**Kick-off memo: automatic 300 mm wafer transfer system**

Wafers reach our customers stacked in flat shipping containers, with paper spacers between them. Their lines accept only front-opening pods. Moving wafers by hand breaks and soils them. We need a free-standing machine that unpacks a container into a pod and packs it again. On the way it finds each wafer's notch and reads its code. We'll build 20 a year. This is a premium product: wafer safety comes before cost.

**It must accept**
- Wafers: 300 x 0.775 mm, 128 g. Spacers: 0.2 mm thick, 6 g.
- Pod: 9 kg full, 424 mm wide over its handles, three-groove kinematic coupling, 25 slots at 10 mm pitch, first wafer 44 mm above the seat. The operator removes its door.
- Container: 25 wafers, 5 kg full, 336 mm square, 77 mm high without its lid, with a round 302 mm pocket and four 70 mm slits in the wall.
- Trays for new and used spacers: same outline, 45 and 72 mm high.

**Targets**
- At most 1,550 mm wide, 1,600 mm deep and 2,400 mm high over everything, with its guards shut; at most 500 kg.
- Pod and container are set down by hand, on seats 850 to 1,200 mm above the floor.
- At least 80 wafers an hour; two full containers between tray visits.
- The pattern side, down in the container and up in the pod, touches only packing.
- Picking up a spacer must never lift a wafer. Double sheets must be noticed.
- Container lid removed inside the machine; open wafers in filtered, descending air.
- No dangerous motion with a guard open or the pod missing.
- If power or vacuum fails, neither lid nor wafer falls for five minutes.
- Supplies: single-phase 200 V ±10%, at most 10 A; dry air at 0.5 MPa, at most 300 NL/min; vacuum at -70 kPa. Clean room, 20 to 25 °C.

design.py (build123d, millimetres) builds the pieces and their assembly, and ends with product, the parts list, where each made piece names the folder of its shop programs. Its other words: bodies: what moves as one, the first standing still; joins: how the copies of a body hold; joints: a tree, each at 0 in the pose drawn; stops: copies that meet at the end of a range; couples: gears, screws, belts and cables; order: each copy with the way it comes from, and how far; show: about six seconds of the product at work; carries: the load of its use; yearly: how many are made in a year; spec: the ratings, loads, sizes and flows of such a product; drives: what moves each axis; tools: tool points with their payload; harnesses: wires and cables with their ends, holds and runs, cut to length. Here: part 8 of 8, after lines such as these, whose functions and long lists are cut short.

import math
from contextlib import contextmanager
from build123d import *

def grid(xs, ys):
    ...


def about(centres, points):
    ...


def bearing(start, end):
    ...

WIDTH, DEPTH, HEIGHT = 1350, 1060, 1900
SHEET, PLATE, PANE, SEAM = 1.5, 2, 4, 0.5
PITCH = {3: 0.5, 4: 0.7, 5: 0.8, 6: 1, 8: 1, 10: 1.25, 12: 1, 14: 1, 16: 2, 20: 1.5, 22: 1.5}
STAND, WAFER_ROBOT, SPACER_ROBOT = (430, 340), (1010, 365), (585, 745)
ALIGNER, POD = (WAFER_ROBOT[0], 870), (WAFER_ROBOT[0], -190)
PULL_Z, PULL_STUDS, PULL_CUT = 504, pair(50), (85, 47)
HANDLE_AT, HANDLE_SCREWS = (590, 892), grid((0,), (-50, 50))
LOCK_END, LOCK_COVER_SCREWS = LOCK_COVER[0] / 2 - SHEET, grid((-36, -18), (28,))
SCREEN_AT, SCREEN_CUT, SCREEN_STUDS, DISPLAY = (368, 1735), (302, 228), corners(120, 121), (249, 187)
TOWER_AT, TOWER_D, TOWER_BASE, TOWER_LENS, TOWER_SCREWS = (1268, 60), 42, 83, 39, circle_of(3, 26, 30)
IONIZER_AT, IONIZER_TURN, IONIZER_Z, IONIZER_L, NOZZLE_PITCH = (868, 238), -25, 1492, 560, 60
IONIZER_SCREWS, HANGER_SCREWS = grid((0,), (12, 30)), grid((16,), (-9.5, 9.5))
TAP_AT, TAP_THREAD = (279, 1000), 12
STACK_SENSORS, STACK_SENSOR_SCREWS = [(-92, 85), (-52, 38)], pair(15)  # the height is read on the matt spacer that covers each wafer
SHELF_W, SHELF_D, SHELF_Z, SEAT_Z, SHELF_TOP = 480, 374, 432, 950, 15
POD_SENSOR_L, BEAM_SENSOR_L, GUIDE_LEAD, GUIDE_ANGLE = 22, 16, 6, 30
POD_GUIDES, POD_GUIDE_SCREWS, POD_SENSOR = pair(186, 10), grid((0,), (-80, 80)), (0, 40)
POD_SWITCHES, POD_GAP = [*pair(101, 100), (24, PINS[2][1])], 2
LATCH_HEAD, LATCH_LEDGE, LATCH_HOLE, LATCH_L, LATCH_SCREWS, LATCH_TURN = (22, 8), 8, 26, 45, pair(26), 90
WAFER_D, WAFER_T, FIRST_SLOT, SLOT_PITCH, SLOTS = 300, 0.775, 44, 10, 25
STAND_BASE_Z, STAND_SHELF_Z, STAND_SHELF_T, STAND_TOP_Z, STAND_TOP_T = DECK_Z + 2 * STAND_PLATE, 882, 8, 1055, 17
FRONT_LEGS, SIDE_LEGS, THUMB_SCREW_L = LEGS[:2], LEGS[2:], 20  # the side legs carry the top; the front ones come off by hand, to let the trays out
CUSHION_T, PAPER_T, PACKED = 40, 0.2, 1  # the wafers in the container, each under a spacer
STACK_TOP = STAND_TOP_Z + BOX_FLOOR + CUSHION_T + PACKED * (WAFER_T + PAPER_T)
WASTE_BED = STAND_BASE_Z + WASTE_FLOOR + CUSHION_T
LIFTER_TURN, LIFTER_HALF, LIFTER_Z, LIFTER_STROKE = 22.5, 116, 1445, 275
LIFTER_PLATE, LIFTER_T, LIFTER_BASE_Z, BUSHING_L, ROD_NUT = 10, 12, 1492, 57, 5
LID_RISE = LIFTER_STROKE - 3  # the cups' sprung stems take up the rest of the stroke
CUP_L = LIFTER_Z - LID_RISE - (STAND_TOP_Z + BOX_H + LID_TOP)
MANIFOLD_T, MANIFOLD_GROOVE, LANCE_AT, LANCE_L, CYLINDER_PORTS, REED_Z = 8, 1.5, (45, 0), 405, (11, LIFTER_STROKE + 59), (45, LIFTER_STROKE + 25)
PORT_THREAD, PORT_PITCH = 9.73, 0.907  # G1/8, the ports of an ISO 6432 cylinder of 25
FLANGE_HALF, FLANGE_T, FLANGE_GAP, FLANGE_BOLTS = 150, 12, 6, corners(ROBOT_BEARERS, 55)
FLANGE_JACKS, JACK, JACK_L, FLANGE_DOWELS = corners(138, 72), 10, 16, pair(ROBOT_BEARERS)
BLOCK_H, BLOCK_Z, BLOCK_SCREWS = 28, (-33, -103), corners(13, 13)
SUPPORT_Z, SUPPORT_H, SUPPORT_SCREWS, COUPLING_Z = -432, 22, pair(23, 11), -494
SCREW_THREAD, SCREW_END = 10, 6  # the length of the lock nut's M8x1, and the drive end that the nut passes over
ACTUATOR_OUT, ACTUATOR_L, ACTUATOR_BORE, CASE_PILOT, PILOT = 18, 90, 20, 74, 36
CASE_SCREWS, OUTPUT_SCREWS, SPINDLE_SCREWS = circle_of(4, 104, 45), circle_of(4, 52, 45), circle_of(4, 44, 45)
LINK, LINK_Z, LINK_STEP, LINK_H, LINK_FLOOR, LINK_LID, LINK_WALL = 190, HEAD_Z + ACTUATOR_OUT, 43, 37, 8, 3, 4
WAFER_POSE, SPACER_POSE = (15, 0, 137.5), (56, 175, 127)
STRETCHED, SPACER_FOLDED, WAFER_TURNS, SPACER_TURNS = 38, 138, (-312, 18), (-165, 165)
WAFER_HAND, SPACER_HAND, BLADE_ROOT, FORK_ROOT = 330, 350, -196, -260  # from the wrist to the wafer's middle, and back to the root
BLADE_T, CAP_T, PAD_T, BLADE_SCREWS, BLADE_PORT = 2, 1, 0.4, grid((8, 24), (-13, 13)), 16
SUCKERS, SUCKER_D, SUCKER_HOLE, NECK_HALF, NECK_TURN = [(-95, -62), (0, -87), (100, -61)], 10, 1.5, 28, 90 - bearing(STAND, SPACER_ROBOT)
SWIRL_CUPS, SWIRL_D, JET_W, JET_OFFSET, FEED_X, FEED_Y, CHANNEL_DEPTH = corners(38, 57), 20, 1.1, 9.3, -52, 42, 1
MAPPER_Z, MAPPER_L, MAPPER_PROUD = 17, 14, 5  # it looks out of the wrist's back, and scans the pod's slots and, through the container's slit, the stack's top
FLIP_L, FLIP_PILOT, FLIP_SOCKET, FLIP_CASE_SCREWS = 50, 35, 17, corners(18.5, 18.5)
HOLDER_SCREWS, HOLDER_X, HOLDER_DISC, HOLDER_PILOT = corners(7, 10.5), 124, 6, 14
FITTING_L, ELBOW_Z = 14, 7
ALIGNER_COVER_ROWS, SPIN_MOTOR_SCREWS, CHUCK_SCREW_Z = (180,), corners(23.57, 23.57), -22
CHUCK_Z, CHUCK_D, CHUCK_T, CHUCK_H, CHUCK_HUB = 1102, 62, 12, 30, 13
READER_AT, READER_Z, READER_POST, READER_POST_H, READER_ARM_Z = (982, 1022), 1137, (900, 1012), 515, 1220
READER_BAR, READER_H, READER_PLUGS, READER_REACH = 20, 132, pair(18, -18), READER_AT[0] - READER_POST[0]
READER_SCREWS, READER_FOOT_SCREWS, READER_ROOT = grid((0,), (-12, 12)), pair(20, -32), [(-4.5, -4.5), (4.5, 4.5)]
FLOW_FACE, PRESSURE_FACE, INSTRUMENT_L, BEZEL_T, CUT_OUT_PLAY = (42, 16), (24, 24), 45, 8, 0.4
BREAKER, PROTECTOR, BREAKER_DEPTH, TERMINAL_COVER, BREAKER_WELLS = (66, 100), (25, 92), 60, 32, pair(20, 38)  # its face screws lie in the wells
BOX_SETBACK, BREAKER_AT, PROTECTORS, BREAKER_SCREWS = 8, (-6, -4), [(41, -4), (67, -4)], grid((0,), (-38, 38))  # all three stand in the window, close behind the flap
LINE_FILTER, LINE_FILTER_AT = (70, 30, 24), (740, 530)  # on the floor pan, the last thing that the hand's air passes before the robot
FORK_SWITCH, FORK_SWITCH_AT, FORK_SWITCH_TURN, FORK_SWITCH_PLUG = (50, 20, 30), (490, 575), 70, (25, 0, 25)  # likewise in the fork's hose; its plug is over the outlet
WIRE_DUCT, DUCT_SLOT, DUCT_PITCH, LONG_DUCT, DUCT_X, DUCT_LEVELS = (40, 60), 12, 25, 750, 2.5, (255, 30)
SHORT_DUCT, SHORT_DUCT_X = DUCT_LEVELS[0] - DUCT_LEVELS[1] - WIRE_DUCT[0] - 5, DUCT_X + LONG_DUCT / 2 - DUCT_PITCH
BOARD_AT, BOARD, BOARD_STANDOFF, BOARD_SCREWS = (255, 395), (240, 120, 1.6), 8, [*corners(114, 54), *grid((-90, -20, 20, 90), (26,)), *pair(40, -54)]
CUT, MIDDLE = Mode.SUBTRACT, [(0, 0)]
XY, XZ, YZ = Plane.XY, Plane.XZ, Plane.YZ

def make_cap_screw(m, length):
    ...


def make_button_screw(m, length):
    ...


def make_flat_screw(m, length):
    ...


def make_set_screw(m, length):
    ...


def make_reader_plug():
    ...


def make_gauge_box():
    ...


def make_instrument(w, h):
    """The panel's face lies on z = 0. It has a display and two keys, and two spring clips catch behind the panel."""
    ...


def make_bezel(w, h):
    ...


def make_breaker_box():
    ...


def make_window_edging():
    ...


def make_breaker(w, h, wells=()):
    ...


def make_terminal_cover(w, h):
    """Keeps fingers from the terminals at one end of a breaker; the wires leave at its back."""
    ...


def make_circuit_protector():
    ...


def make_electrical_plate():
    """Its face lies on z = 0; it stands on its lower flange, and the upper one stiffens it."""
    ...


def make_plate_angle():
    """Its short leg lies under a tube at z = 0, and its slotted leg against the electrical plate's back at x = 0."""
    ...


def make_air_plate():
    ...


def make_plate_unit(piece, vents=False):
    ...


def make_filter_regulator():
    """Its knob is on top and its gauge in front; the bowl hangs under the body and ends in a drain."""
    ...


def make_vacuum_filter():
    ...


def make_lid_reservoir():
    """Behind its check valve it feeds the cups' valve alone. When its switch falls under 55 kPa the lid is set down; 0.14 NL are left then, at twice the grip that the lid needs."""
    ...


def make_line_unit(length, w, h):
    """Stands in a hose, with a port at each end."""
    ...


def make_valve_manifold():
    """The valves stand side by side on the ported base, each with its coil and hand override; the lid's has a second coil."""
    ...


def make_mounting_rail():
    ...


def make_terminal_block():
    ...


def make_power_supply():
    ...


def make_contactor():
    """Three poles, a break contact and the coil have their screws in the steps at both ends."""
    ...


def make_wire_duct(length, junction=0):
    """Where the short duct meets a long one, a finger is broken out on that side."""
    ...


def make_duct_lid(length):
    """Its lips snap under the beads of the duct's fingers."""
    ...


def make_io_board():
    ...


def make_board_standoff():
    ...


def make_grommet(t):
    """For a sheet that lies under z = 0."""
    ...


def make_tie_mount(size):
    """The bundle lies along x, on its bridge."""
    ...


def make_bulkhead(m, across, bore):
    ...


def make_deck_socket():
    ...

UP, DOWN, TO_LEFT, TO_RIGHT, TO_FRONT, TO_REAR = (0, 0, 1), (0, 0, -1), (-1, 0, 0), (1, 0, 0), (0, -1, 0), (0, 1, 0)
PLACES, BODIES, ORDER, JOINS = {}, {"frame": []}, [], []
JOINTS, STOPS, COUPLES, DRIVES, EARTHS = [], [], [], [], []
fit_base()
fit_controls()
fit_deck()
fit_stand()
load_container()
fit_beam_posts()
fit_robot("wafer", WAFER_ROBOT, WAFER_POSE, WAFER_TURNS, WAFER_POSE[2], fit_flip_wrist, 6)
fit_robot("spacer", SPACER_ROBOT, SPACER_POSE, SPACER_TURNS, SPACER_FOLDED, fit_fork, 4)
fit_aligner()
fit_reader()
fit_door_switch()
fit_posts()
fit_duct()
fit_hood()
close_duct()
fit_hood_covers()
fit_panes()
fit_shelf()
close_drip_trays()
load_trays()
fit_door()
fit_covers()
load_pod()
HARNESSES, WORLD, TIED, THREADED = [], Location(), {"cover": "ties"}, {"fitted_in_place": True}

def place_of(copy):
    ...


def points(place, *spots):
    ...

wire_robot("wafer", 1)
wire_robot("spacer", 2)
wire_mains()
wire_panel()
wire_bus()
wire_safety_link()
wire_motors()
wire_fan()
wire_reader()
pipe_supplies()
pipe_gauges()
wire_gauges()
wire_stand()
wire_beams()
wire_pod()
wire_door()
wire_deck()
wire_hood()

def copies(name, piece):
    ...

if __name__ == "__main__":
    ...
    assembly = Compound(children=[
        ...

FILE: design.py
        *copies("Reader data plug", make_reader_plug()),  # Reader data plug
        *copies("Reader power plug", make_reader_plug()),  # Reader power plug
        *copies("Gauge box", make_gauge_box()),  # Gauge box
        *copies("Flow meter", make_instrument(*FLOW_FACE)),  # Flow meter
        *copies("Fine flow meter", make_instrument(*FLOW_FACE)),  # Fine flow meter
        *copies("Pressure switch", make_instrument(*PRESSURE_FACE)),  # Pressure switch
        *copies("Flow bezel", make_bezel(*FLOW_FACE)),  # Flow bezel
        *copies("Fine flow bezel", make_bezel(*FLOW_FACE)),  # Fine flow bezel
        *copies("Pressure bezel", make_bezel(*PRESSURE_FACE)),  # Pressure bezel
        *copies("Breaker box", make_breaker_box()),  # Breaker box
        *copies("Main breaker", make_breaker(*BREAKER, BREAKER_WELLS)),  # Main breaker
        *copies("Circuit protector", make_circuit_protector()),  # Circuit protector
        *copies("Breaker terminal cover", make_terminal_cover(*BREAKER)),  # Breaker terminal cover
        *copies("Electrical plate", make_electrical_plate()),  # Electrical plate
        *copies("Plate angle", make_plate_angle()),  # Plate angle
        *copies("Air plate", make_air_plate()),  # Air plate
        *copies("Servo drive", make_plate_unit("Servo drive", vents=True)),  # Servo drive
        *copies("Flip driver", make_plate_unit("Flip driver", vents=True)),  # Flip driver
        *copies("Stepper driver", make_plate_unit("Stepper driver", vents=True)),  # Stepper driver
        *copies("Controller", make_plate_unit("Controller", vents=True)),  # Controller
        *copies("Noise filter", make_plate_unit("Noise filter")),  # Noise filter
        *copies("Filter regulator", make_filter_regulator()),  # Filter regulator
        *copies("Vacuum filter", make_vacuum_filter()),  # Vacuum filter
        *copies("Lid reservoir", make_lid_reservoir()),  # Lid reservoir
        *copies("Vacuum regulator", make_plate_unit("Vacuum regulator")),  # Vacuum regulator
        *copies("Line filter", make_line_unit(*LINE_FILTER)),  # Line filter
        *copies("Fork vacuum switch", make_line_unit(*FORK_SWITCH)),  # Fork vacuum switch
        *copies("Valve manifold", make_valve_manifold()),  # Valve manifold
        *copies("Mounting rail", make_mounting_rail()),  # Mounting rail
        *copies("Terminal block", make_terminal_block()),  # Terminal block
        *copies("Safety relay", make_plate_unit("Safety relay")),  # Safety relay
        *copies("Power supply", make_power_supply()),  # Power supply
        *copies("Contactor", make_contactor()),  # Contactor
        *copies("Upper wire duct", make_wire_duct(LONG_DUCT, -1)),  # Upper wire duct
        *copies("Lower wire duct", make_wire_duct(LONG_DUCT, 1)),  # Lower wire duct
        *copies("Short wire duct", make_wire_duct(SHORT_DUCT)),  # Short wire duct
        *copies("Long duct lid", make_duct_lid(LONG_DUCT)),  # Long duct lid
        *copies("Short duct lid", make_duct_lid(SHORT_DUCT)),  # Short duct lid
        *copies("IO board", make_io_board()),  # IO board
        *copies("Board standoff", make_board_standoff()),  # Board standoff
        *copies("Grommet", make_grommet(PLATE)),  # Grommet
        *copies("Panel grommet", make_grommet(SHEET)),  # Panel grommet
        *copies("Window edging", make_window_edging()),  # Window edging
        *copies("Tie mount", make_tie_mount(12.5)),  # Tie mount
        *copies("Large tie mount", make_tie_mount(28)),  # Large tie mount
        *copies("Mains gland", make_bulkhead(20, 24, 9)),  # Mains gland
        *copies("Bulkhead union", make_bulkhead(14, 17, 8)),  # Bulkhead union
        *copies("Deck socket", make_deck_socket()),  # Deck socket
        *copies("Button screw M3x8", make_button_screw(3, 8)),  # Button screw M3x8
        *copies("Button screw M3x12", make_button_screw(3, 12)),  # Button screw M3x12
        *copies("Button screw M4x6", make_button_screw(4, 6)),  # Button screw M4x6
        *copies("Button screw M4x8", make_button_screw(4, 8)),  # Button screw M4x8
        *copies("Button screw M4x20", make_button_screw(4, 20)),  # Button screw M4x20
        *copies("Button screw M5x8", make_button_screw(5, 8)),  # Button screw M5x8
        *copies("Button screw M5x12", make_button_screw(5, 12)),  # Button screw M5x12
        *copies("Cap screw M3x12", make_cap_screw(3, 12)),  # Cap screw M3x12
        *copies("Cap screw M3x16", make_cap_screw(3, 16)),  # Cap screw M3x16
        *copies("Cap screw M4x12", make_cap_screw(4, 12)),  # Cap screw M4x12
        *copies("Cap screw M4x16", make_cap_screw(4, 16)),  # Cap screw M4x16
        *copies("Cap screw M4x20", make_cap_screw(4, 20)),  # Cap screw M4x20
        *copies("Cap screw M4x25", make_cap_screw(4, 25)),  # Cap screw M4x25
        *copies("Cap screw M4x35", make_cap_screw(4, 35)),  # Cap screw M4x35
        *copies("Cap screw M5x16", make_cap_screw(5, 16)),  # Cap screw M5x16
        *copies("Cap screw M5x20", make_cap_screw(5, 20)),  # Cap screw M5x20
        *copies("Cap screw M5x45", make_cap_screw(5, 45)),  # Cap screw M5x45
        *copies("Cap screw M6x12", make_cap_screw(6, 12)),  # Cap screw M6x12
        *copies("Cap screw M6x20", make_cap_screw(6, 20)),  # Cap screw M6x20
        *copies("Cap screw M6x25", make_cap_screw(6, 25)),  # Cap screw M6x25
        *copies("Flat screw M3x8", make_flat_screw(3, 8)),  # Flat screw M3x8
        *copies("Flat screw M3x12", make_flat_screw(3, 12)),  # Flat screw M3x12
        *copies("Flat screw M4x12", make_flat_screw(4, 12)),  # Flat screw M4x12
        *copies("Flat screw M4x16", make_flat_screw(4, 16)),  # Flat screw M4x16
        *copies("Flat screw M4x20", make_flat_screw(4, 20)),  # Flat screw M4x20
        *copies("Flat screw M5x20", make_flat_screw(5, 20)),  # Flat screw M5x20
        *copies("Set screw M4x5", make_set_screw(4, 5)),  # Set screw M4x5
        *copies("Set screw M4x8", make_set_screw(4, 8)),  # Set screw M4x8
        *copies("Set screw M10x16", make_set_screw(JACK, JACK_L)),  # Set screw M10x16
    ])


# ---------------------------------------------------------------- product
ALU, BENT_ALU, PROFILE = "aluminium 6061-T6", "aluminium 5052-H32", "aluminium 6063-T6"
MILD, GALVANISED, STAINLESS, TURNED = "mild steel S235", "galvanised steel DX51D", "stainless steel 304", "stainless steel 303"
ACETAL, CLEAR_PC, PEEK, EPDM, SPONGE, SHAFT = "acetal (POM)", "PC ESD", "PEEK", "rubber EPDM", "foam", "hardened shaft steel"
ANODISED, HARD_ANODISED, STEEL, COATED = "aluminium", "#8c908c anodised aluminium", "stainless steel", "light grey paint"
BRUSHED, POLISHED, DARK_MIRROR = "stainless steel", "polished stainless steel", "#5a5e66 polished stainless steel"
GUIDE, BALL_SCREW = "linear guide size 15, 480 long, two blocks with wipers and lubricators", "ball screw 12 x 10, ends machined, nut with wipers, clean-room grease"
LIFT_MOTOR = "servo motor 60 square, 200 V 200 W, with brake and absolute encoder"
ACTUATOR = "hollow-shaft servo actuator, strain wave 51:1, 200 V 100 W, absolute encoder"

FLIP_ACTUATOR = "hollow-shaft mini actuator, strain wave 50:1, 24 V 15 W, batteryless multi-turn absolute encoder, sealed air passage"
TENSIONER, FLUORORUBBER = "eccentric idler roller 16 x 11 on needles", {"material": "rubber FKM", "finish": "black rubber"}
SPIN_MOTOR = "hollow-shaft stepper motor NEMA 23, 24 V 30 W, with encoder and rotary union"
SWIVEL = "miniature rotary union, elbow, barbs for 4 tube, ball bearings, -0.1 to 1 MPa"
CYLINDER = "air cylinder ISO 6432, 25 x 275, with reed switches and pilot check valve"
DOOR_HINGE, FLAP_HINGE = "butt hinge 68 x 50", "stepped hinge 58 x 44 with stop"
SCREEN, STOP = "touch screen 12.1 inch, 24 V 18 W", "emergency stop button 22 mm, latching, two break contacts"
TOWER, FOUP = "signal tower, three lamps and buzzer, 24 V 4 W", "front-opening pod of 25 slots, empty, door off"
POD_SWITCH = "plunger switch M8x1, make contact, stroke 2.8, 1 N, 24 V 20 mA"
POD_LATCH = "guard locking quarter-turn latch with gear motor, 24 V 3 W, and a monitoring contact"
FLOW_METER, PRESSURE_SWITCH = "digital flow switch 100 NL/min with needle valve, 24 V 1 W", "digital pressure switch 24 V 1 W"
FINE_METER = "digital flow switch 0.02 to 10 NL/min with needle valve, 24 V 1 W"
MAIN_BREAKER, CIRCUIT_PROTECTOR = "earth leakage breaker, 2 poles, 200 V 15 A, with terminal covers", "circuit protector, 2 poles, 200 V 5 A, with terminal covers"


def made(folder, material, finish, threads=None):
    return {"folder": folder, "material": material, "finish": finish} | ({"threads": threads} if threads else {})


def bought(name, finish, grams, threads=None):
    return {"bought": name, "finish": finish, "grams": grams} | ({"threads": threads} if threads else {})


def held(name, finish, grams):
    return bought(name, finish, grams) | {"prop": True}


def standard(name):
    return {"bought": name, "finish": STEEL}


def tapped(m, z0, z1, at=MIDDLE, on=XY, male=False, pitch=None):
    return [{"male": male, "d": m, "pitch": pitch or PITCH[m], "from": list(on.from_local_coords((x, y, z0))), "to": list(on.from_local_coords((x, y, z1)))} for x, y in at]


def studs(m, z0, z1, at=MIDDLE):
    return tapped(m, z0, z1, at, male=True)


def ionizer_threads():
    return [thread for side in (-1, 1) for thread in tapped(4, side * IONIZER_L / 2, side * (IONIZER_L / 2 - 8), IONIZER_SCREWS, YZ)]


def reader_threads():
    return tapped(4, 0, 9, about([(0, READER_ARM_Z - READER_Z)], READER_SCREWS), XZ) + tapped(12, READER_H, READER_H - 8, READER_PLUGS)


def reach_to(robot, station, hand, pose):
    return pose[2] - math.degrees(math.acos((math.dist(robot, station) - hand) / (2 * LINK)))


def hand_middle(piece):
    return list(PLACES[piece][0].position)


def passage(of, bar, inlet, mouth, outlet, end):
    return {"of": of, "bar": bar, "in": points(place_of(inlet), mouth)[0], "out": points(place_of(outlet), end)[0]}


def lift_to_stack(piece, top=STACK_TOP):
    return top + 0.5 + PAD_T - hand_middle(piece)[2]


def lift_under(z):
    return z - hand_middle("Bernoulli blade")[2] - BLADE_T - CAP_T - PAD_T


def wafer_reach(station):
    return reach_to(WAFER_ROBOT, station, WAFER_HAND, WAFER_POSE)


def wafer_turn(station):
    return bearing(WAFER_ROBOT, station) % 360 - 360


SPACER_OUT, SPACER_IN = reach_to(SPACER_ROBOT, STAND, SPACER_HAND, SPACER_POSE), SPACER_POSE[2] - SPACER_FOLDED
WAFER_CLEAR, SPACER_CLEAR = 172, 261  # the lifts that carry a wafer over the beam post, and a spacer over the container's wall
WASTE_LIFT = STAND_SHELF_Z - STAND_SHELF_T - 13 - hand_middle("Vacuum fork")[2]  # the fork passes 10 under the stand's shelf and 13 over the waste tray's rim
WASTE_DOWN = lift_to_stack("Vacuum fork", WASTE_BED + PAPER_T)
SPACER_TURN = bearing(SPACER_ROBOT, STAND) % 360 - SPACER_POSE[1]

product = {
    "name": "Automatic 300 mm wafer transfer system",
    "yearly": 20,
    "pieces": {
        "Nut M3": standard("ISO4032 M3"),
        "Nut M4": standard("ISO4032 M4"),
        "Nut M5": standard("ISO4032 M5"),
        "Earth lock washer": bought("toothed lock washer DIN 6797 A, 5.3 x 10", STEEL, 0.2),
        "Foot nut": standard("ISO4035 M16"),
        "Rod nut": standard("ISO4035 M10x1.25"),
        "Sensor nut": standard("ISO4035 M8x1"),
        "Union nut": bought("lock nut M14x1", "nickel", 6, tapped(14, 0, 4)),
        "Gland nut": bought("lock nut M20x1.5", "grey plastic", 3, tapped(20, 0, 5)),
        "Stop nut": bought("ring nut M22x1.5", "black plastic", 3, tapped(22, 0, 6)),
        "Arm bearing inner": standard("BEARING 6804"),
        "Arm bearing outer": standard("BEARING 6804"),
        "Screw bearing inner": standard("BEARING 608"),
        "Screw bearing outer": standard("BEARING 608"),
        "Joint lock nut": bought("bearing lock nut M20x1", STEEL, 12, tapped(20, 0, 5, pitch=1)),
        "Screw lock nut": bought("bearing lock nut M8x1", STEEL, 5, tapped(8, 0, 5)),
        "Post nut M5": bought("T-nut slot 8 M5", STEEL, 5, tapped(5, -4, 1.5)),
        "Post nut M4": bought("T-nut slot 8 M4", STEEL, 5, tapped(4, -4, 1.5)),
        "Door nut": bought("T-nut slot 6 M4", STEEL, 2, tapped(4, -3, 1.5)),
        "Turn stop pin": standard("ISO2338 6x16"),
        "Aligner dowel": standard("ISO2338 6x20"),
        "Robot dowel": standard("ISO2338 6x26"),
        "Stand dowel": standard("ISO2338 6x30"),
        "Tray pin": standard("ISO2338 6x14"),
        "Port seal": standard("ORING 4x1") | FLUORORUBBER,
        "Holder seal": standard("ORING 14x1.5") | FLUORORUBBER,
        "Straight fitting": bought("push-in fitting M5 for 4 tube", "nickel", 3, studs(5, 0, -4)),
        "Elbow fitting": bought("swivel push-in elbow M5 for 4 tube", "nickel", 4, studs(5, 0, -4)),
        "Speed controller": bought("one-way throttle elbow G1/8 for 4 tube", "nickel", 15, tapped(PORT_THREAD, 0, -5, male=True, pitch=PORT_PITCH)),
        "Robot flange": made("robot_flange", ALU, ANODISED),
        "Robot collar": made("robot_collar", ALU, ANODISED),
        "Robot spine": made("robot_spine", ALU, ANODISED),
        "Robot foot": made("robot_foot", ALU, ANODISED),
        "Robot cover": made("robot_cover", BENT_ALU, ANODISED),
        "Robot right cover": made("robot_right_cover", BENT_ALU, ANODISED),
        "Loom stay": made("loom_stay", BENT_ALU, ANODISED),
        "Loom hanger": made("loom_hanger", STAINLESS, STEEL),
        "Motor socket": bought("M12 power panel socket, 3 poles and earth, M14x1", "nickel", 22, studs(14, 0, -FLANGE_T)),
        "Signal socket": bought("M12 panel socket, 8 poles, M14x1", "nickel", 20, studs(14, 0, -FLANGE_T)),
        "Robot union": bought("push-in bulkhead union, 6 to 4 tube, M14x1", "nickel", 20, studs(14, 0, -FLANGE_T)),
        "Lift rail": bought(GUIDE, STEEL, 660),
        "Lift block": bought(GUIDE, STEEL, 180, tapped(4, BLOCK_H, BLOCK_H - 6, BLOCK_SCREWS, XZ)),
        "Bumper": bought("urethane bumper 16 x 8, stud M5", "black rubber", 5, studs(5, 0, -8)),
        "Screw support": made("screw_support", ALU, ANODISED),
        "Screw bearing spacer": made("screw_bearing_spacer", TURNED, STEEL),
        "Outer bearing spacer": made("outer_bearing_spacer", TURNED, STEEL),
        "Bearing retainer": made("bearing_retainer", STAINLESS, STEEL),
        "Ball screw": bought(BALL_SCREW, STEEL, 340, studs(8, SUPPORT_Z, SUPPORT_Z - SCREW_THREAD)),
        "Ball nut": bought(BALL_SCREW, STEEL, 140),
        "Lift coupling": bought("disc coupling 30 x 36, bores 6 and 14, with set screws", "aluminium", 50, tapped(4, 7, 15, [(0, 6)], XZ) + tapped(4, SCREW_END / 2, 15, [(0, 30)], XZ)),
        "Lift motor case": bought(LIFT_MOTOR, "black paint", 1300),
        "Lift motor shaft": bought(LIFT_MOTOR, STEEL, 100),
        "Carriage": made("carriage", ALU, ANODISED),
        "Carriage cheek": made("carriage_cheek", ALU, ANODISED),
        "Actuator case": bought(ACTUATOR, "black paint", 1700, tapped(4, -ACTUATOR_L, 12 - ACTUATOR_L, SPINDLE_SCREWS)),
        "Actuator output": bought(ACTUATOR, STEEL, 300, tapped(5, ACTUATOR_OUT, ACTUATOR_OUT - 10, OUTPUT_SCREWS)),
        "Column floor": made("column_floor", ALU, ANODISED),
        "Column": made("column", ALU, ANODISED),
        "Column top": made("column_top", ALU, ANODISED),
        "Shoulder spindle": made("shoulder_spindle", TURNED, STEEL),
        "Upper arm": made("upper_arm", ALU, ANODISED),
        "Forearm": made("forearm", ALU, ANODISED),
        "Upper arm cover": made("upper_arm_cover", ALU, ANODISED),
        "Forearm cover": made("forearm_cover", ALU, ANODISED),
        "Elbow post": made("elbow_post", TURNED, STEEL),
        "Wrist post": made("wrist_post", TURNED, STEEL),
        "Swivel body": bought(SWIVEL, STEEL, 6),
        "Swivel stem": bought(SWIVEL, STEEL, 1.3),
        "Long swivel stem": bought(SWIVEL, STEEL, 4.5),
        "Loom bush": bought("flanged plastic bush 12 x 14 x 10", "white plastic", 0.8),
        "Joint hub": made("joint_hub", TURNED, STEEL),
        "Arm bearing spacer": made("arm_bearing_spacer", TURNED, STEEL),
        "Shoulder pulley": made("shoulder_pulley", ALU, HARD_ANODISED),
        "Elbow pulley": made("elbow_pulley", ALU, HARD_ANODISED),
        "Forearm pulley": made("forearm_pulley", ALU, HARD_ANODISED),
        "Wrist pulley": made("wrist_pulley", ALU, HARD_ANODISED),
        "Upper arm belt": bought("corded polyurethane timing belt 600 x 9, 3 mm pitch", "black rubber", 13),
        "Forearm belt": bought("corded polyurethane timing belt 522 x 9, 3 mm pitch", "black rubber", 11),
        "Tension axle": bought(TENSIONER, STEEL, 10),
        "Tension roller": bought(TENSIONER, STEEL, 10),
        "Wrist riser": made("wrist_riser", ALU, ANODISED),
        "Wrist housing": made("wrist_housing", ALU, ANODISED),
        "Mapping sensor": bought("laser reflex sensor M8x1, class 1, range 120, 24 V", "black plastic", 4, studs(8, 0, -MAPPER_L)),
        "Wafer sensor": bought("laser line reflex sensor with background suppression, class 1, range 75, 24 V", "black plastic", 5),
        "Wrist cover": made("wrist_cover", ALU, ANODISED),
        "Flip actuator case": bought(FLIP_ACTUATOR, "black paint", 340, tapped(3, 0, -8, FLIP_CASE_SCREWS) + tapped(5, -FLIP_L, 6 - FLIP_L)),
        "Flip actuator output": bought(FLIP_ACTUATOR, STEEL, 60, tapped(3, 10, 2, HOLDER_SCREWS)),
        "Hand holder": made("hand_holder", ALU, ANODISED),
        "Fork bracket": made("fork_bracket", ALU, ANODISED),
        "Fork cover": made("fork_cover", ALU, ANODISED),
        "Bernoulli blade": made("bernoulli_blade", ALU, HARD_ANODISED),
        "Blade cap": made("blade_cap", ALU, HARD_ANODISED),
        "Friction pad": bought("self-adhesive fluororubber pad 6 x 0.4", "black rubber", 0.02),
        "Vacuum fork": made("vacuum_fork", ALU, HARD_ANODISED),
        "Fork cap": made("fork_cap", ALU, HARD_ANODISED),
        "Leg": made("leg", MILD, COATED),
        "Front bottom rail": made("front_bottom_rail", MILD, COATED),
        "Rear bottom rail": made("rear_bottom_rail", MILD, COATED),
        "Side bottom rail": made("side_bottom_rail", MILD, COATED),
        "Floor bearer": made("floor_bearer", MILD, COATED),
        "Left upright": made("left_upright", MILD, COATED),
        "Right upright": made("right_upright", MILD, COATED),
        "Front top rail": made("front_top_rail", MILD, COATED),
        "Rear top rail": made("rear_top_rail", MILD, COATED),
        "Side top rail": made("side_top_rail", MILD, COATED),
        "Middle rail": made("middle_rail", MILD, COATED),
        "Wafer robot bearer": made("wafer_robot_bearer", MILD, COATED),
        "Spacer robot bearer": made("spacer_robot_bearer", MILD, COATED),
        "Aligner bearer": made("aligner_bearer", MILD, COATED),
        "Stand bearer": made("stand_bearer", MILD, COATED),
        "Cross bearer": made("cross_bearer", MILD, COATED),
        "Rear stand bearer": made("rear_stand_bearer", MILD, COATED),
        "Hood corner": made("hood_corner", STAINLESS, STEEL),
        "Hood front sill": made("hood_front_sill", STAINLESS, STEEL),
        "Hood rear sill": made("hood_rear_sill", STAINLESS, STEEL),
        "Hood side sill": made("hood_side_sill", STAINLESS, STEEL),
        "Ceiling rib": made("ceiling_rib", STAINLESS, STEEL),
        "Hood long rail": made("hood_long_rail", STAINLESS, STEEL),
        "Hood side rail": made("hood_side_rail", STAINLESS, STEEL),
        "Shelf rear post": made("shelf_rear_post", MILD, COATED),
        "Shelf front post": made("shelf_front_post", MILD, COATED),
        "Shelf side rail": made("shelf_side_rail", MILD, COATED),
        "Shelf cross rail": made("shelf_cross_rail", MILD, COATED),
        "Foot plate": made("foot_plate", MILD, COATED),
        "Tie bar": made("tie_bar", MILD, COATED),
        "Upright tie bar": made("upright_tie_bar", MILD, COATED),
        "Levelling foot": bought("levelling foot M16 x 100, base 64", "blackened steel", 380, studs(16, 40, 125)),
        "Floor pan": made("floor_pan", STAINLESS, BRUSHED),
        "Front deck": made("front_deck", STAINLESS, POLISHED),
        "Rear deck": made("rear_deck", STAINLESS, POLISHED),
        "Long grille": made("long_grille", STAINLESS, POLISHED),
        "Short grille": made("short_grille", STAINLESS, POLISHED),
        "Loose grille": made("loose_grille", STAINLESS, POLISHED),
        "Grille ledge": made("grille_ledge", STAINLESS, POLISHED),
        "Front drip tray": made("front_drip_tray", STAINLESS, BRUSHED),
        "Rear drip tray": made("rear_drip_tray", STAINLESS, BRUSHED),
        "Tray slide": made("tray_slide", STAINLESS, BRUSHED),
        "Front cover": made("front_cover", STAINLESS, BRUSHED),
        "Side cover": made("side_cover", STAINLESS, BRUSHED),
        "Rear cover": made("rear_cover", STAINLESS, BRUSHED),
        "Kick cover": made("kick_cover", STAINLESS, BRUSHED),
        "Shelf back panel": made("shelf_back_panel", STAINLESS, BRUSHED),
        "Flush pull": bought("flush pull 112 x 66, two M3 studs", "chrome", 70, studs(3, 0, -8, PULL_STUDS)),
        "Lifting lip": made("lifting_lip", STAINLESS, POLISHED),
        "Breaker flap": made("breaker_flap", CLEAR_PC, "clear"),
        "Flap hinge fixed": bought(FLAP_HINGE, "chrome", 35),
        "Flap hinge leaf": bought(FLAP_HINGE, "chrome", 20),
        "Flap knob": bought("knob 18 x 18, M4", "chrome", 20, tapped(4, 0, 8)),
        "Flap striker": bought("steel striker disc 11 x 3 for a magnetic catch", "nickel", 2),
        "Flap catch": bought("magnetic catch 10 N on a foot", "chrome", 45),
        "Post": made("post", PROFILE, ANODISED),
        "Door stile": made("door_stile", PROFILE, ANODISED),
        "Door rail": made("door_rail", PROFILE, ANODISED),
        "Door corner": bought("corner cube for 20 x 20 profile", "black plastic", 12),
        "Post bracket": bought("die-cast gusset bracket 50 x 50 x 28", "aluminium", 45),
        "Pane clip": made("pane_clip", ALU, ANODISED),
        "Left pane": made("left_pane", CLEAR_PC, "clear"),
        "Right pane": made("right_pane", CLEAR_PC, "clear"),
        "Rear pane": made("rear_pane", CLEAR_PC, "clear"),
        "Port pane": made("port_pane", CLEAR_PC, "clear"),
        "Port collar": made("port_collar", CLEAR_PC, "clear"),
        "Hinge strip": made("hinge_strip", CLEAR_PC, "clear"),
        "Door pane": made("door_pane", CLEAR_PC, "clear"),
        "Door hinge fixed": bought(DOOR_HINGE, "#d9d9cf paint", 25),
        "Door hinge leaf": bought(DOOR_HINGE, "#d9d9cf paint", 20),
        "Door handle": bought("clear bow handle, 100 centres, M5", "clear", 70, tapped(5, 0, 10, HANDLE_SCREWS)),
        "Door stop": made("door_stop", ACETAL, "light grey plastic"),
        "Door switch": bought("guard locking switch 24 V 3 W, two break contacts", "black plastic", 300, tapped(4, LOCK_END, LOCK_END - 8, LOCK_COVER_SCREWS, YZ)),
        "Door key": bought("key for guard locking switch", STEEL, 13),
        "Top door switch": bought("guard locking switch 24 V 3 W, two break contacts, M12 socket at the back", "black plastic", 340),
        "Top door key": bought("angled key for guard locking switch", STEEL, 16),
        "Switch cover": made("switch_cover", STAINLESS, BRUSHED),
        "Ceiling": made("ceiling", STAINLESS, BRUSHED),
        "Hood front": made("hood_front", STAINLESS, BRUSHED),
        "Hood side": made("hood_side", STAINLESS, BRUSHED),
        "Hood rear": made("hood_rear", STAINLESS, BRUSHED),
        "Roof": made("roof", STAINLESS, BRUSHED),
        "Fan filter unit": bought("HEPA fan filter unit 610 x 915, 200 V 150 W, with overpressure control and a loop-through outlet", "aluminium", 24000),
        "Fan gasket": made("fan_gasket", SPONGE, "black rubber"),
        "Stack fan unit": bought("HEPA fan filter unit 350 x 350, 200 V 30 W", "aluminium", 4500),
        "Stack fan gasket": made("stack_fan_gasket", SPONGE, "black rubber"),
        "Touch screen": bought(SCREEN, "black plastic", 2300, studs(4, 0, -9, SCREEN_STUDS)),
        "Display": bought(SCREEN, "#e6e3f2 plastic", 200),
        "Stop guard": bought("guard for emergency stop, 100 across", "#f2b211 plastic", 60),
        "Stop switch": bought(STOP, "black plastic", 50, studs(22, 3, -14)),
        "Stop button": bought(STOP, "#e0281e plastic", 15),
        "Tower base": bought(TOWER, "#f1efe4 plastic", 120, tapped(3, 0, 8, TOWER_SCREWS)),
        "Green lens": bought(TOWER, "#14963c plastic", 40),
        "Amber lens": bought(TOWER, "#ee9410 plastic", 40),
        "Red lens": bought(TOWER, "#b42414 plastic", 40),
        "Tower buzzer": bought(TOWER, "#f1efe4 plastic", 50),
        "Light bar": bought("LED light bar 600, 24 V 9 W", "white plastic", 280),
        "Ionizer": bought("ionizer bar 560, nine nozzles, 24 V 12 W, air purged", "#dcdcdc plastic", 750, ionizer_threads()),
        "Ionizer hanger": made("ionizer_hanger", STAINLESS, BRUSHED),
        "Pressure tap": bought("static pressure tap, bulkhead M14x1, push-in for 4 tube", "chrome", 90, studs(14, 0, TAP_THREAD)),
        "Duct block": made("duct_block", ALU, ANODISED),
        "Duct": made("duct", STAINLESS, BRUSHED),
        "Duct cover": made("duct_cover", STAINLESS, POLISHED),
        "Sensor hanger": made("sensor_hanger", ALU, ANODISED),
        "Sensor shroud": made("sensor_shroud", STAINLESS, BRUSHED),
        "Shroud side": made("shroud_side", STAINLESS, BRUSHED),
        "Height sensor": bought("laser distance sensor 24 V 2 W", "black plastic", 90, tapped(3, 0, -8, STACK_SENSOR_SCREWS)),
        "Colour sensor": bought("colour sensor 24 V 2 W", "black plastic", 90, tapped(3, 0, -8, STACK_SENSOR_SCREWS)),
        "Shelf side cover": made("shelf_side_cover", STAINLESS, BRUSHED),
        "Shelf front cover": made("shelf_front_cover", STAINLESS, BRUSHED),
        "Shelf floor": made("shelf_floor", STAINLESS, BRUSHED),
        "Shelf top": made("shelf_top", ALU, ANODISED, tapped(8, 0, -SHELF_TOP, [POD_SENSOR, *POD_SWITCHES]) + tapped(4, 0, -SHELF_TOP, about(POD_GUIDES, POD_GUIDE_SCREWS) + LATCH_SCREWS)),
        "Coupling pin": made("coupling_pin", TURNED, STEEL),
        "Pod guide": made("pod_guide", ACETAL, "white plastic"),
        "Pod sensor": bought("reflex sensor M8x1, 24 V", "black plastic", 8, studs(8, 0, -POD_SENSOR_L)),
        "Pod switch": bought(POD_SWITCH, STEEL, 7, studs(8, 0, -POD_SENSOR_L)),
        "Pod plunger": bought(POD_SWITCH, STEEL, 1),
        "Pod latch": bought(POD_LATCH, "black paint", 190),
        "Pod latch key": bought(POD_LATCH, STEEL, 25),
        "Beam sensor": bought("through-beam sensor head M8x1, 24 V", "black plastic", 8, studs(8, 0, -BEAM_SENSOR_L)),
        "Tray sensor": bought("retro-reflective sensor M8x1, range 1000, 24 V", "black plastic", 8, studs(8, 0, -BEAM_SENSOR_L)),
        "Reflector": bought("self-adhesive reflective tape 28 x 20", "white plastic", 0.3),
        "Pod shell": held(FOUP, "clear", 2300),
        "Pod base": held(FOUP, "black plastic", 600),
        "Pod flange": held(FOUP, "black plastic", 200),
        "Pod shelves": held(FOUP, "black plastic", 350),
        "Left pod handle": held(FOUP, "black plastic", 140),
        "Right pod handle": held(FOUP, "black plastic", 140),
        "Stand foot": made("stand_foot", ALU, "black anodised aluminium"),
        "Stand base": made("stand_base", ALU, ANODISED),
        "Stand front leg": made("stand_front_leg", ALU, ANODISED),
        "Thumb screw": bought("knurled thumb screw M4x20, head 10 x 6", STEEL, 5, studs(4, 0, -THUMB_SCREW_L)),
        "Stand side leg": made("stand_side_leg", ALU, ANODISED),
        "Stand shelf": made("stand_shelf", ALU, ANODISED),
        "Stand top": made("stand_top", ALU, ANODISED),
        "Right apron": made("right_apron", STAINLESS, BRUSHED),
        "Left apron": made("left_apron", STAINLESS, BRUSHED),
        "Front apron": made("front_apron", STAINLESS, BRUSHED),
        "Locator": made("locator", ACETAL, "white plastic"),
        "Seat sensor": bought("miniature reflex sensor 24 V", "black plastic", 5),
        "Container": held("wafer shipping container 300 mm, base", "black plastic", 650),
        "Foam cushion": held("antistatic foam cushion 300 x 40", "grey plastic", 80) | {"material": "foam"},
        "Wafer": held("silicon wafer 300 x 0.775", "#23262e plastic", 128),
        "Paper spacer": held("clean-room paper spacer 300", "white plastic", 6),
        "Waste tray": held("spacer tray 300 mm, deep", "black plastic", 650),
        "Spacer tray": held("spacer tray 300 mm, shallow", "black plastic", 450),
        "Container lid": held("wafer shipping container 300 mm, lid", "black plastic", 500),
        "Beam foot": made("beam_foot", ALU, ANODISED),
        "Beam post": made("beam_post", ALU, ANODISED),
        "Beam cover": made("beam_cover", STAINLESS, BRUSHED),
        "Lifter top": made("lifter_top", ALU, ANODISED),
        "Lifter cover": made("lifter_cover", STAINLESS, BRUSHED),
        "Lifter pillar": made("lifter_pillar", ALU, ANODISED),
        "Lifter base": made("lifter_base", ALU, ANODISED),
        "Lifter plate": made("lifter_plate", ALU, ANODISED),
        "Cup manifold": made("cup_manifold", ALU, ANODISED) | {"threads": tapped(8, MANIFOLD_T, 0, [LANCE_AT])},
        "Vacuum lance": made("vacuum_lance", STAINLESS, STEEL) | {"threads": studs(8, -1.5, -6)},
        "Guide rod": made("guide_rod", SHAFT, "chrome"),
        "Ball bushing": bought("linear ball bushing 12 x 21 x 57 with a two-hole flange", STEEL, 100),
        "Stop collar": bought("shaft collar 12 x 22 x 12", STEEL, 25, tapped(4, 6, 11, [(0, 6)], YZ)),
        "Lid cylinder": bought(CYLINDER, "aluminium", 480, studs(22, 0, -LIFTER_T) + tapped(PORT_THREAD, 17, 11, grid((0,), CYLINDER_PORTS), YZ, pitch=PORT_PITCH)),
        "Lid cylinder rod": bought(CYLINDER, "chrome", 220, studs(10, LIFTER_Z - LIFTER_BASE_Z, LIFTER_Z - LIFTER_BASE_Z + 22)),
        "Suction cup": bought("suction cup 16 on a sprung stem, M5", "chrome", 18, studs(5, 0, 8)),
        "Aligner foot": made("aligner_foot", ALU, ANODISED),
        "Aligner leg": made("aligner_leg", ALU, ANODISED),
        "Aligner cover": made("aligner_cover", STAINLESS, BRUSHED),
        "Aligner top": made("aligner_top", ALU, ANODISED),
        "Spin motor case": bought(SPIN_MOTOR, "black paint", 650, tapped(4, 0, -8, SPIN_MOTOR_SCREWS)),
        "Spin motor shaft": bought(SPIN_MOTOR, STEEL, 32),
        "Chuck": made("chuck", PEEK, "#e6d9c3 plastic"),
        "Aligner column": made("aligner_column", ALU, ANODISED),
        "Light shield": made("light_shield", ALU, "black anodised aluminium"),
        "Aligner head": made("aligner_head", ALU, ANODISED),
        "Head cover": made("head_cover", STAINLESS, BRUSHED),
        "Line receiver": bought("laser line sensor 28 wide, receiver, 24 V 2 W", "#c9cbd6 paint", 110),
        "Line emitter": bought("laser line sensor 28 wide, emitter, 24 V 1 W", "#c9cbd6 paint", 110),
        "Reader foot": made("reader_foot", ALU, ANODISED),
        "Reader post": made("reader_post", ALU, ANODISED),
        "Reader arm": made("reader_arm", ALU, ANODISED),
        "Code reader": bought("wafer code reader 24 V 4 W", "black paint", 380, reader_threads()),
        "Reader data plug": bought("M12 plug, 8 poles, data", "black plastic", 20, studs(12, 0, -8)),
        "Reader power plug": bought("M12 plug, 8 poles, power", "#ecd9ae plastic", 20, studs(12, 0, -8)),
        "Gauge box": made("gauge_box", STAINLESS, DARK_MIRROR),
        "Flow meter": bought(FLOW_METER, "black plastic", 50),
        "Fine flow meter": bought(FINE_METER, "black plastic", 50),
        "Pressure switch": bought(PRESSURE_SWITCH, "black plastic", 45),
        "Flow bezel": bought(FLOW_METER, "#e8e4d4 plastic", 8),
        "Fine flow bezel": bought(FINE_METER, "#e8e4d4 plastic", 8),
        "Pressure bezel": bought(PRESSURE_SWITCH, "#e8e4d4 plastic", 7),
        "Breaker box": made("breaker_box", STAINLESS, POLISHED),
        "Main breaker": bought(MAIN_BREAKER, "#b9bcb4 plastic", 450, tapped(4, 0, 8, BREAKER_SCREWS)),
        "Circuit protector": bought(CIRCUIT_PROTECTOR, "#7d8068 plastic", 180, tapped(4, 0, 8, BREAKER_SCREWS)),
        "Breaker terminal cover": bought(MAIN_BREAKER, "black plastic", 15),
        "Electrical plate": made("electrical_plate", GALVANISED, "zinc steel"),
        "Plate angle": made("plate_angle", GALVANISED, "zinc steel"),
        "Air plate": made("air_plate", GALVANISED, "zinc steel"),
        "Servo drive": bought("servo drive 200 V 200 W, with safe torque off, safe brake output and dynamic brake", "dark grey plastic", 800),
        "Flip driver": bought("three-phase servo driver 24 V 3 A, with its own logic supply", "dark grey plastic", 350),
        "Stepper driver": bought("two-phase stepper driver 24 V 3 A, with its own logic supply", "dark grey plastic", 350),
        "Controller": bought("box controller 24 V 40 W", "aluminium", 1300),
        "Noise filter": bought("mains filter 250 V 16 A", "zinc steel", 350),
        "Filter regulator": bought("filter regulator 0.01 micron, 500 NL/min", "light grey plastic", 550),
        "Vacuum filter": bought("vacuum filter 100 NL/min, two outlets", "light grey plastic", 170),
        "Lid reservoir": bought("vacuum reservoir 0.4 l with check valve and vacuum switch, 24 V 0.5 W", "light grey plastic", 350),
        "Vacuum regulator": bought("proportional vacuum regulator, 0 to -20 kPa within 0.1, relieving, 24 V 2 W", "light grey plastic", 150),
        "Line filter": bought("hollow-fibre line filter 0.01 micron, 100 NL/min, push-in for 6 tube", "light grey plastic", 40),
        "Fork vacuum switch": bought("in-line vacuum switch, 0 to -20 kPa within 0.2, push-in for 6 tube, 24 V 0.5 W", "light grey plastic", 40),
        "Valve manifold": bought("manifold of six solenoid valves with seven coils, 24 V 0.5 W each; those of the cups and the hand are normally open; those of the cups and the fork are poppets with supply ports of their own", "light grey plastic", 800),
        "Mounting rail": bought("top-hat rail 35 x 7.5 x 580", "zinc steel", 230),
        "Terminal block": bought("row of 38 spring terminals with bridges, 4 A fuses in the 24 V ways, each with rail clip", "grey plastic", 350),
        "Safety relay": bought("configurable safety relay 24 V 2 W, two channels, with monitored reset, three guard lock outputs and status outputs", "yellow plastic", 300),
        "Power supply": bought("power supply 200 V to 24 V 240 W, with rail clip", "aluminium", 900),
        "Contactor": bought("contactor 18 A, coil 24 V 3 W, with rail clip", "light grey plastic", 400),
        "Upper wire duct": bought("slotted wiring duct 40 x 60 x 750", "grey plastic", 200),
        "Lower wire duct": bought("slotted wiring duct 40 x 60, 750 long", "grey plastic", 200),
        "Short wire duct": bought("slotted wiring duct 40 x 60 x 180", "grey plastic", 50),
        "Long duct lid": bought("PVC lid for wiring duct 40, 750 long", "grey plastic", 90),
        "Short duct lid": bought("PVC lid for wiring duct 40, 180 long", "grey plastic", 22),
        "IO board": made("io_board", "FR4", "green plastic"),
        "Board standoff": bought("hexagon standoff M3 x 8, male and female", "nickel", 2, studs(3, 0, -5) + tapped(3, BOARD_STANDOFF, 1)),
        "Grommet": bought("rubber grommet 11 x 14.5 x 2", "black rubber", 1) | {"material": EPDM},
        "Panel grommet": bought("rubber grommet 11 x 14.5 x 1.5", "black rubber", 1) | {"material": EPDM},
        "Window edging": bought("rubber grommet edging for 1.5 sheet, 315 long", "black rubber", 3) | {"material": EPDM},
        "Tie mount": bought("self-adhesive cable tie mount 12.5", "white plastic", 0.3),
        "Large tie mount": bought("self-adhesive cable tie mount 28", "white plastic", 1),
        "Mains gland": bought("cable gland M20x1.5", "grey plastic", 12, studs(20, 0, 10)),
        "Bulkhead union": bought("push-in bulkhead union for 8 tube, M14x1", "nickel", 25, studs(14, 0, 10)),
        "Deck socket": bought("M12 panel feed-through, 8 poles, M20x1.5", "nickel", 45, studs(20, 0, 10)),
        "Button screw M3x8": standard("ISO7380 M3x8"),
        "Button screw M3x12": standard("ISO7380 M3x12"),
        "Button screw M4x6": standard("ISO7380 M4x6"),
        "Button screw M4x8": standard("ISO7380 M4x8"),
        "Button screw M4x20": standard("ISO7380 M4x20"),
        "Button screw M5x8": standard("ISO7380 M5x8"),
        "Button screw M5x12": standard("ISO7380 M5x12"),
        "Cap screw M3x12": standard("ISO4762 M3x12"),
        "Cap screw M3x16": standard("ISO4762 M3x16"),
        "Cap screw M4x12": standard("ISO4762 M4x12"),
        "Cap screw M4x16": standard("ISO4762 M4x16"),
        "Cap screw M4x20": standard("ISO4762 M4x20"),
        "Cap screw M4x25": standard("ISO4762 M4x25"),
        "Cap screw M4x35": standard("ISO4762 M4x35"),
        "Cap screw M5x16": standard("ISO4762 M5x16"),
        "Cap screw M5x20": standard("ISO4762 M5x20"),
        "Cap screw M5x45": standard("ISO4762 M5x45"),
        "Cap screw M6x12": standard("ISO4762 M6x12"),
        "Cap screw M6x20": standard("ISO4762 M6x20"),
        "Cap screw M6x25": standard("ISO4762 M6x25"),
        "Flat screw M3x8": standard("ISO10642 M3x8"),
        "Flat screw M3x12": standard("ISO10642 M3x12"),
        "Flat screw M4x12": standard("ISO10642 M4x12"),
        "Flat screw M4x16": standard("ISO10642 M4x16"),
        "Flat screw M4x20": standard("ISO10642 M4x20"),
        "Flat screw M5x20": standard("ISO10642 M5x20"),
        "Set screw M4x5": standard("ISO4026 M4x5"),
        "Set screw M4x8": standard("ISO4026 M4x8"),
        "Set screw M10x16": standard("ISO4026 M10x16"),
    },
    "bodies": BODIES,
    "joins": JOINS,
    "joints": JOINTS,
    "stops": STOPS,
    "couples": COUPLES,
    "drives": DRIVES,
    "tools": [
        {"on": "Bernoulli blade-1", "at": hand_middle("Bernoulli blade"), "payload_kg": 0.2},
        {"on": "Vacuum fork-1", "at": hand_middle("Vacuum fork"), "payload_kg": 0.2},
        {"on": "Lifter plate-1", "at": [*STAND, LIFTER_Z - CUP_L], "payload_kg": 1},
        {"on": "Chuck-1", "at": [*ALIGNER, CHUCK_Z], "payload_kg": 0.2},
    ],
    "order": ORDER,
    # Supplies
    #   200 V, single phase, 7.6 A: floor gland, earth leakage breaker 15 A, noise filter, terminals
    #   200 V for the six servo drives: through two contactors in series, which the safety relay drops
    #   200 V for the two fan filter units (0.9 A) and the 24 V supply (1.4 A): a 5 A protector each
    #   24 V, 10 A, its 0 V earthed, a 4 A fuse in each way: controller, safety relay, every drive's logic, I/O board; through the contactors for flip, aligner and lid valve
    #   dry air, 0.5 MPa, and vacuum, -70 kPa: floor unions, filters, valve manifold, flow switches with needle valves, and a last filter for the hand
    #     the lid's cups have a reservoir and check valve of their own, from which fork and chuck can't draw
    #     the fork's regulator draws a spacer on at -15 kPa, and goes back to -1.5 before the lift: 0.7 N, which carries the sheet (0.06) and can't lift a wafer (1.26)
    #     the fork's fine flow switch tells one sheet from two, which pass half as much; a double pick is laid back and tried again
    # Loads
    #   lift motors with brakes, turn and reach actuators: screened cables to each robot's foot, then fine wires in a loop and up its axis
    #   flip actuator, and the hose of each hand: on through the arm's hollow joints
    #   mapping and wafer sensors: the same way, to the inputs of the wafer lift's drive, which latches the height of each wafer
    #   the fork's vacuum switch: an input of the spacer lift's drive, which doesn't rise while the switch reads over 2 kPa or its wire is broken
    #   valves, tower, lamps and ionizer: outputs of the I/O board; seat, beam, pod, stack, reed, flow and pressure sensors: its inputs
    #   stop button, both door locks, pod latch and the three pod switches: the safety relay, which takes the torque off all drives and so closes the lifts' brakes
    #     It never restarts by itself: the pod switches must all have opened, and closed together; both guards must be locked; then reset is pressed on the screen
    #     It unlocks door or pod when the controller asks, and only after the torque is off
    #   drives, screen, line sensor, code reader, vacuum regulator and the reservoir's switch: data from and to the controller
    #   fan filter unit: its own control, with a hose from the pressure tap
    "harnesses": HARNESSES,
    "show": [
        {"move": {"pod latch": LATCH_TURN, "lid lifter": LID_RISE, "spacer reach": SPACER_IN, "wafer lift": WAFER_CLEAR}, "seconds": 0.7},
        {"move": {"lid lifter": 0, "lid": LID_RISE, "spacer turn": SPACER_TURN, "spacer lift": SPACER_CLEAR}, "seconds": 0.7},
        {"move": {"spacer reach": SPACER_OUT}, "seconds": 0.4},
        {"move": {"spacer lift": lift_to_stack("Vacuum fork")}, "seconds": 0.2},
        {"move": {"spacer lift": SPACER_CLEAR}, "seconds": 0.2},
        {"move": {"spacer reach": SPACER_IN}, "seconds": 0.4},
        {"move": {"spacer lift": WASTE_LIFT, "wafer turn": wafer_turn(STAND)}, "seconds": 0.8},
        {"move": {"spacer reach": SPACER_OUT, "wafer reach": wafer_reach(STAND)}, "seconds": 0.7},
        {"move": {"wafer lift": lift_to_stack("Bernoulli blade"), "spacer lift": WASTE_DOWN}, "seconds": 0.2},
        {"move": {"wafer lift": WAFER_CLEAR, "spacer lift": WASTE_LIFT}, "seconds": 0.2},
        {"move": {"spacer reach": SPACER_IN, "wafer reach": 0}, "seconds": 0.7},
        {"move": {"wafer turn": wafer_turn(ALIGNER), "flip": 180, "wafer lift": lift_under(CHUCK_Z + 5)}, "seconds": 0.8},
        {"move": {"wafer reach": wafer_reach(ALIGNER)}, "seconds": 0.6},
        {"move": {"wafer lift": lift_under(CHUCK_Z - 3), "aligner": 360}, "seconds": 0.6},
        {"move": {"wafer lift": lift_under(CHUCK_Z + 5)}, "seconds": 0.1},
        {"move": {"wafer reach": 0}, "seconds": 0.6},
        {"move": {"wafer turn": wafer_turn(POD), "wafer lift": lift_under(SEAT_Z + FIRST_SLOT + 3)}, "seconds": 0.8},
        {"move": {"wafer reach": wafer_reach(POD)}, "seconds": 0.7},
        {"move": {"wafer lift": lift_under(SEAT_Z + FIRST_SLOT - 3)}, "seconds": 0.2},
    ],
    "carries": [{"on": ["Shelf top-1"], "newtons": 90}, {"on": ["Stand top-1"], "newtons": 50}],
    "spec": {
        "size": [WIDTH, DEPTH + SHELF_D, None],
        "grams": 450000,
        "volts": 200,
        "watts": 1500,
        "wafer": WAFER_D,
        "bar": 5,
        "mbar": 313,  # the supply of -70 kPa
        "range_c": [20, 25],
        "flows": [
            passage("air", 5, "Straight fitting-1", (0, 0, FITTING_L - 2), "Bernoulli blade-1", (*SWIRL_CUPS[3], 0.6)),
            passage("air", -0.7, "Vacuum fork-1", (*SUCKERS[2], 0.5), "Elbow fitting-1", (FITTING_L - 2, 0, ELBOW_Z)),
            passage("air", -0.7, "Suction cup-1", (0, 0, 6 - CUP_L), "Elbow fitting-2", (FITTING_L - 2, 0, ELBOW_Z)),
            passage("air", -0.7, "Chuck-1", (0, 0, -2), "Spin motor case-1", (0, 0, -78)),
        ],
        "mates": [["Shelf top-1", "load port", [*POD, SEAT_Z], UP]],
    },
}
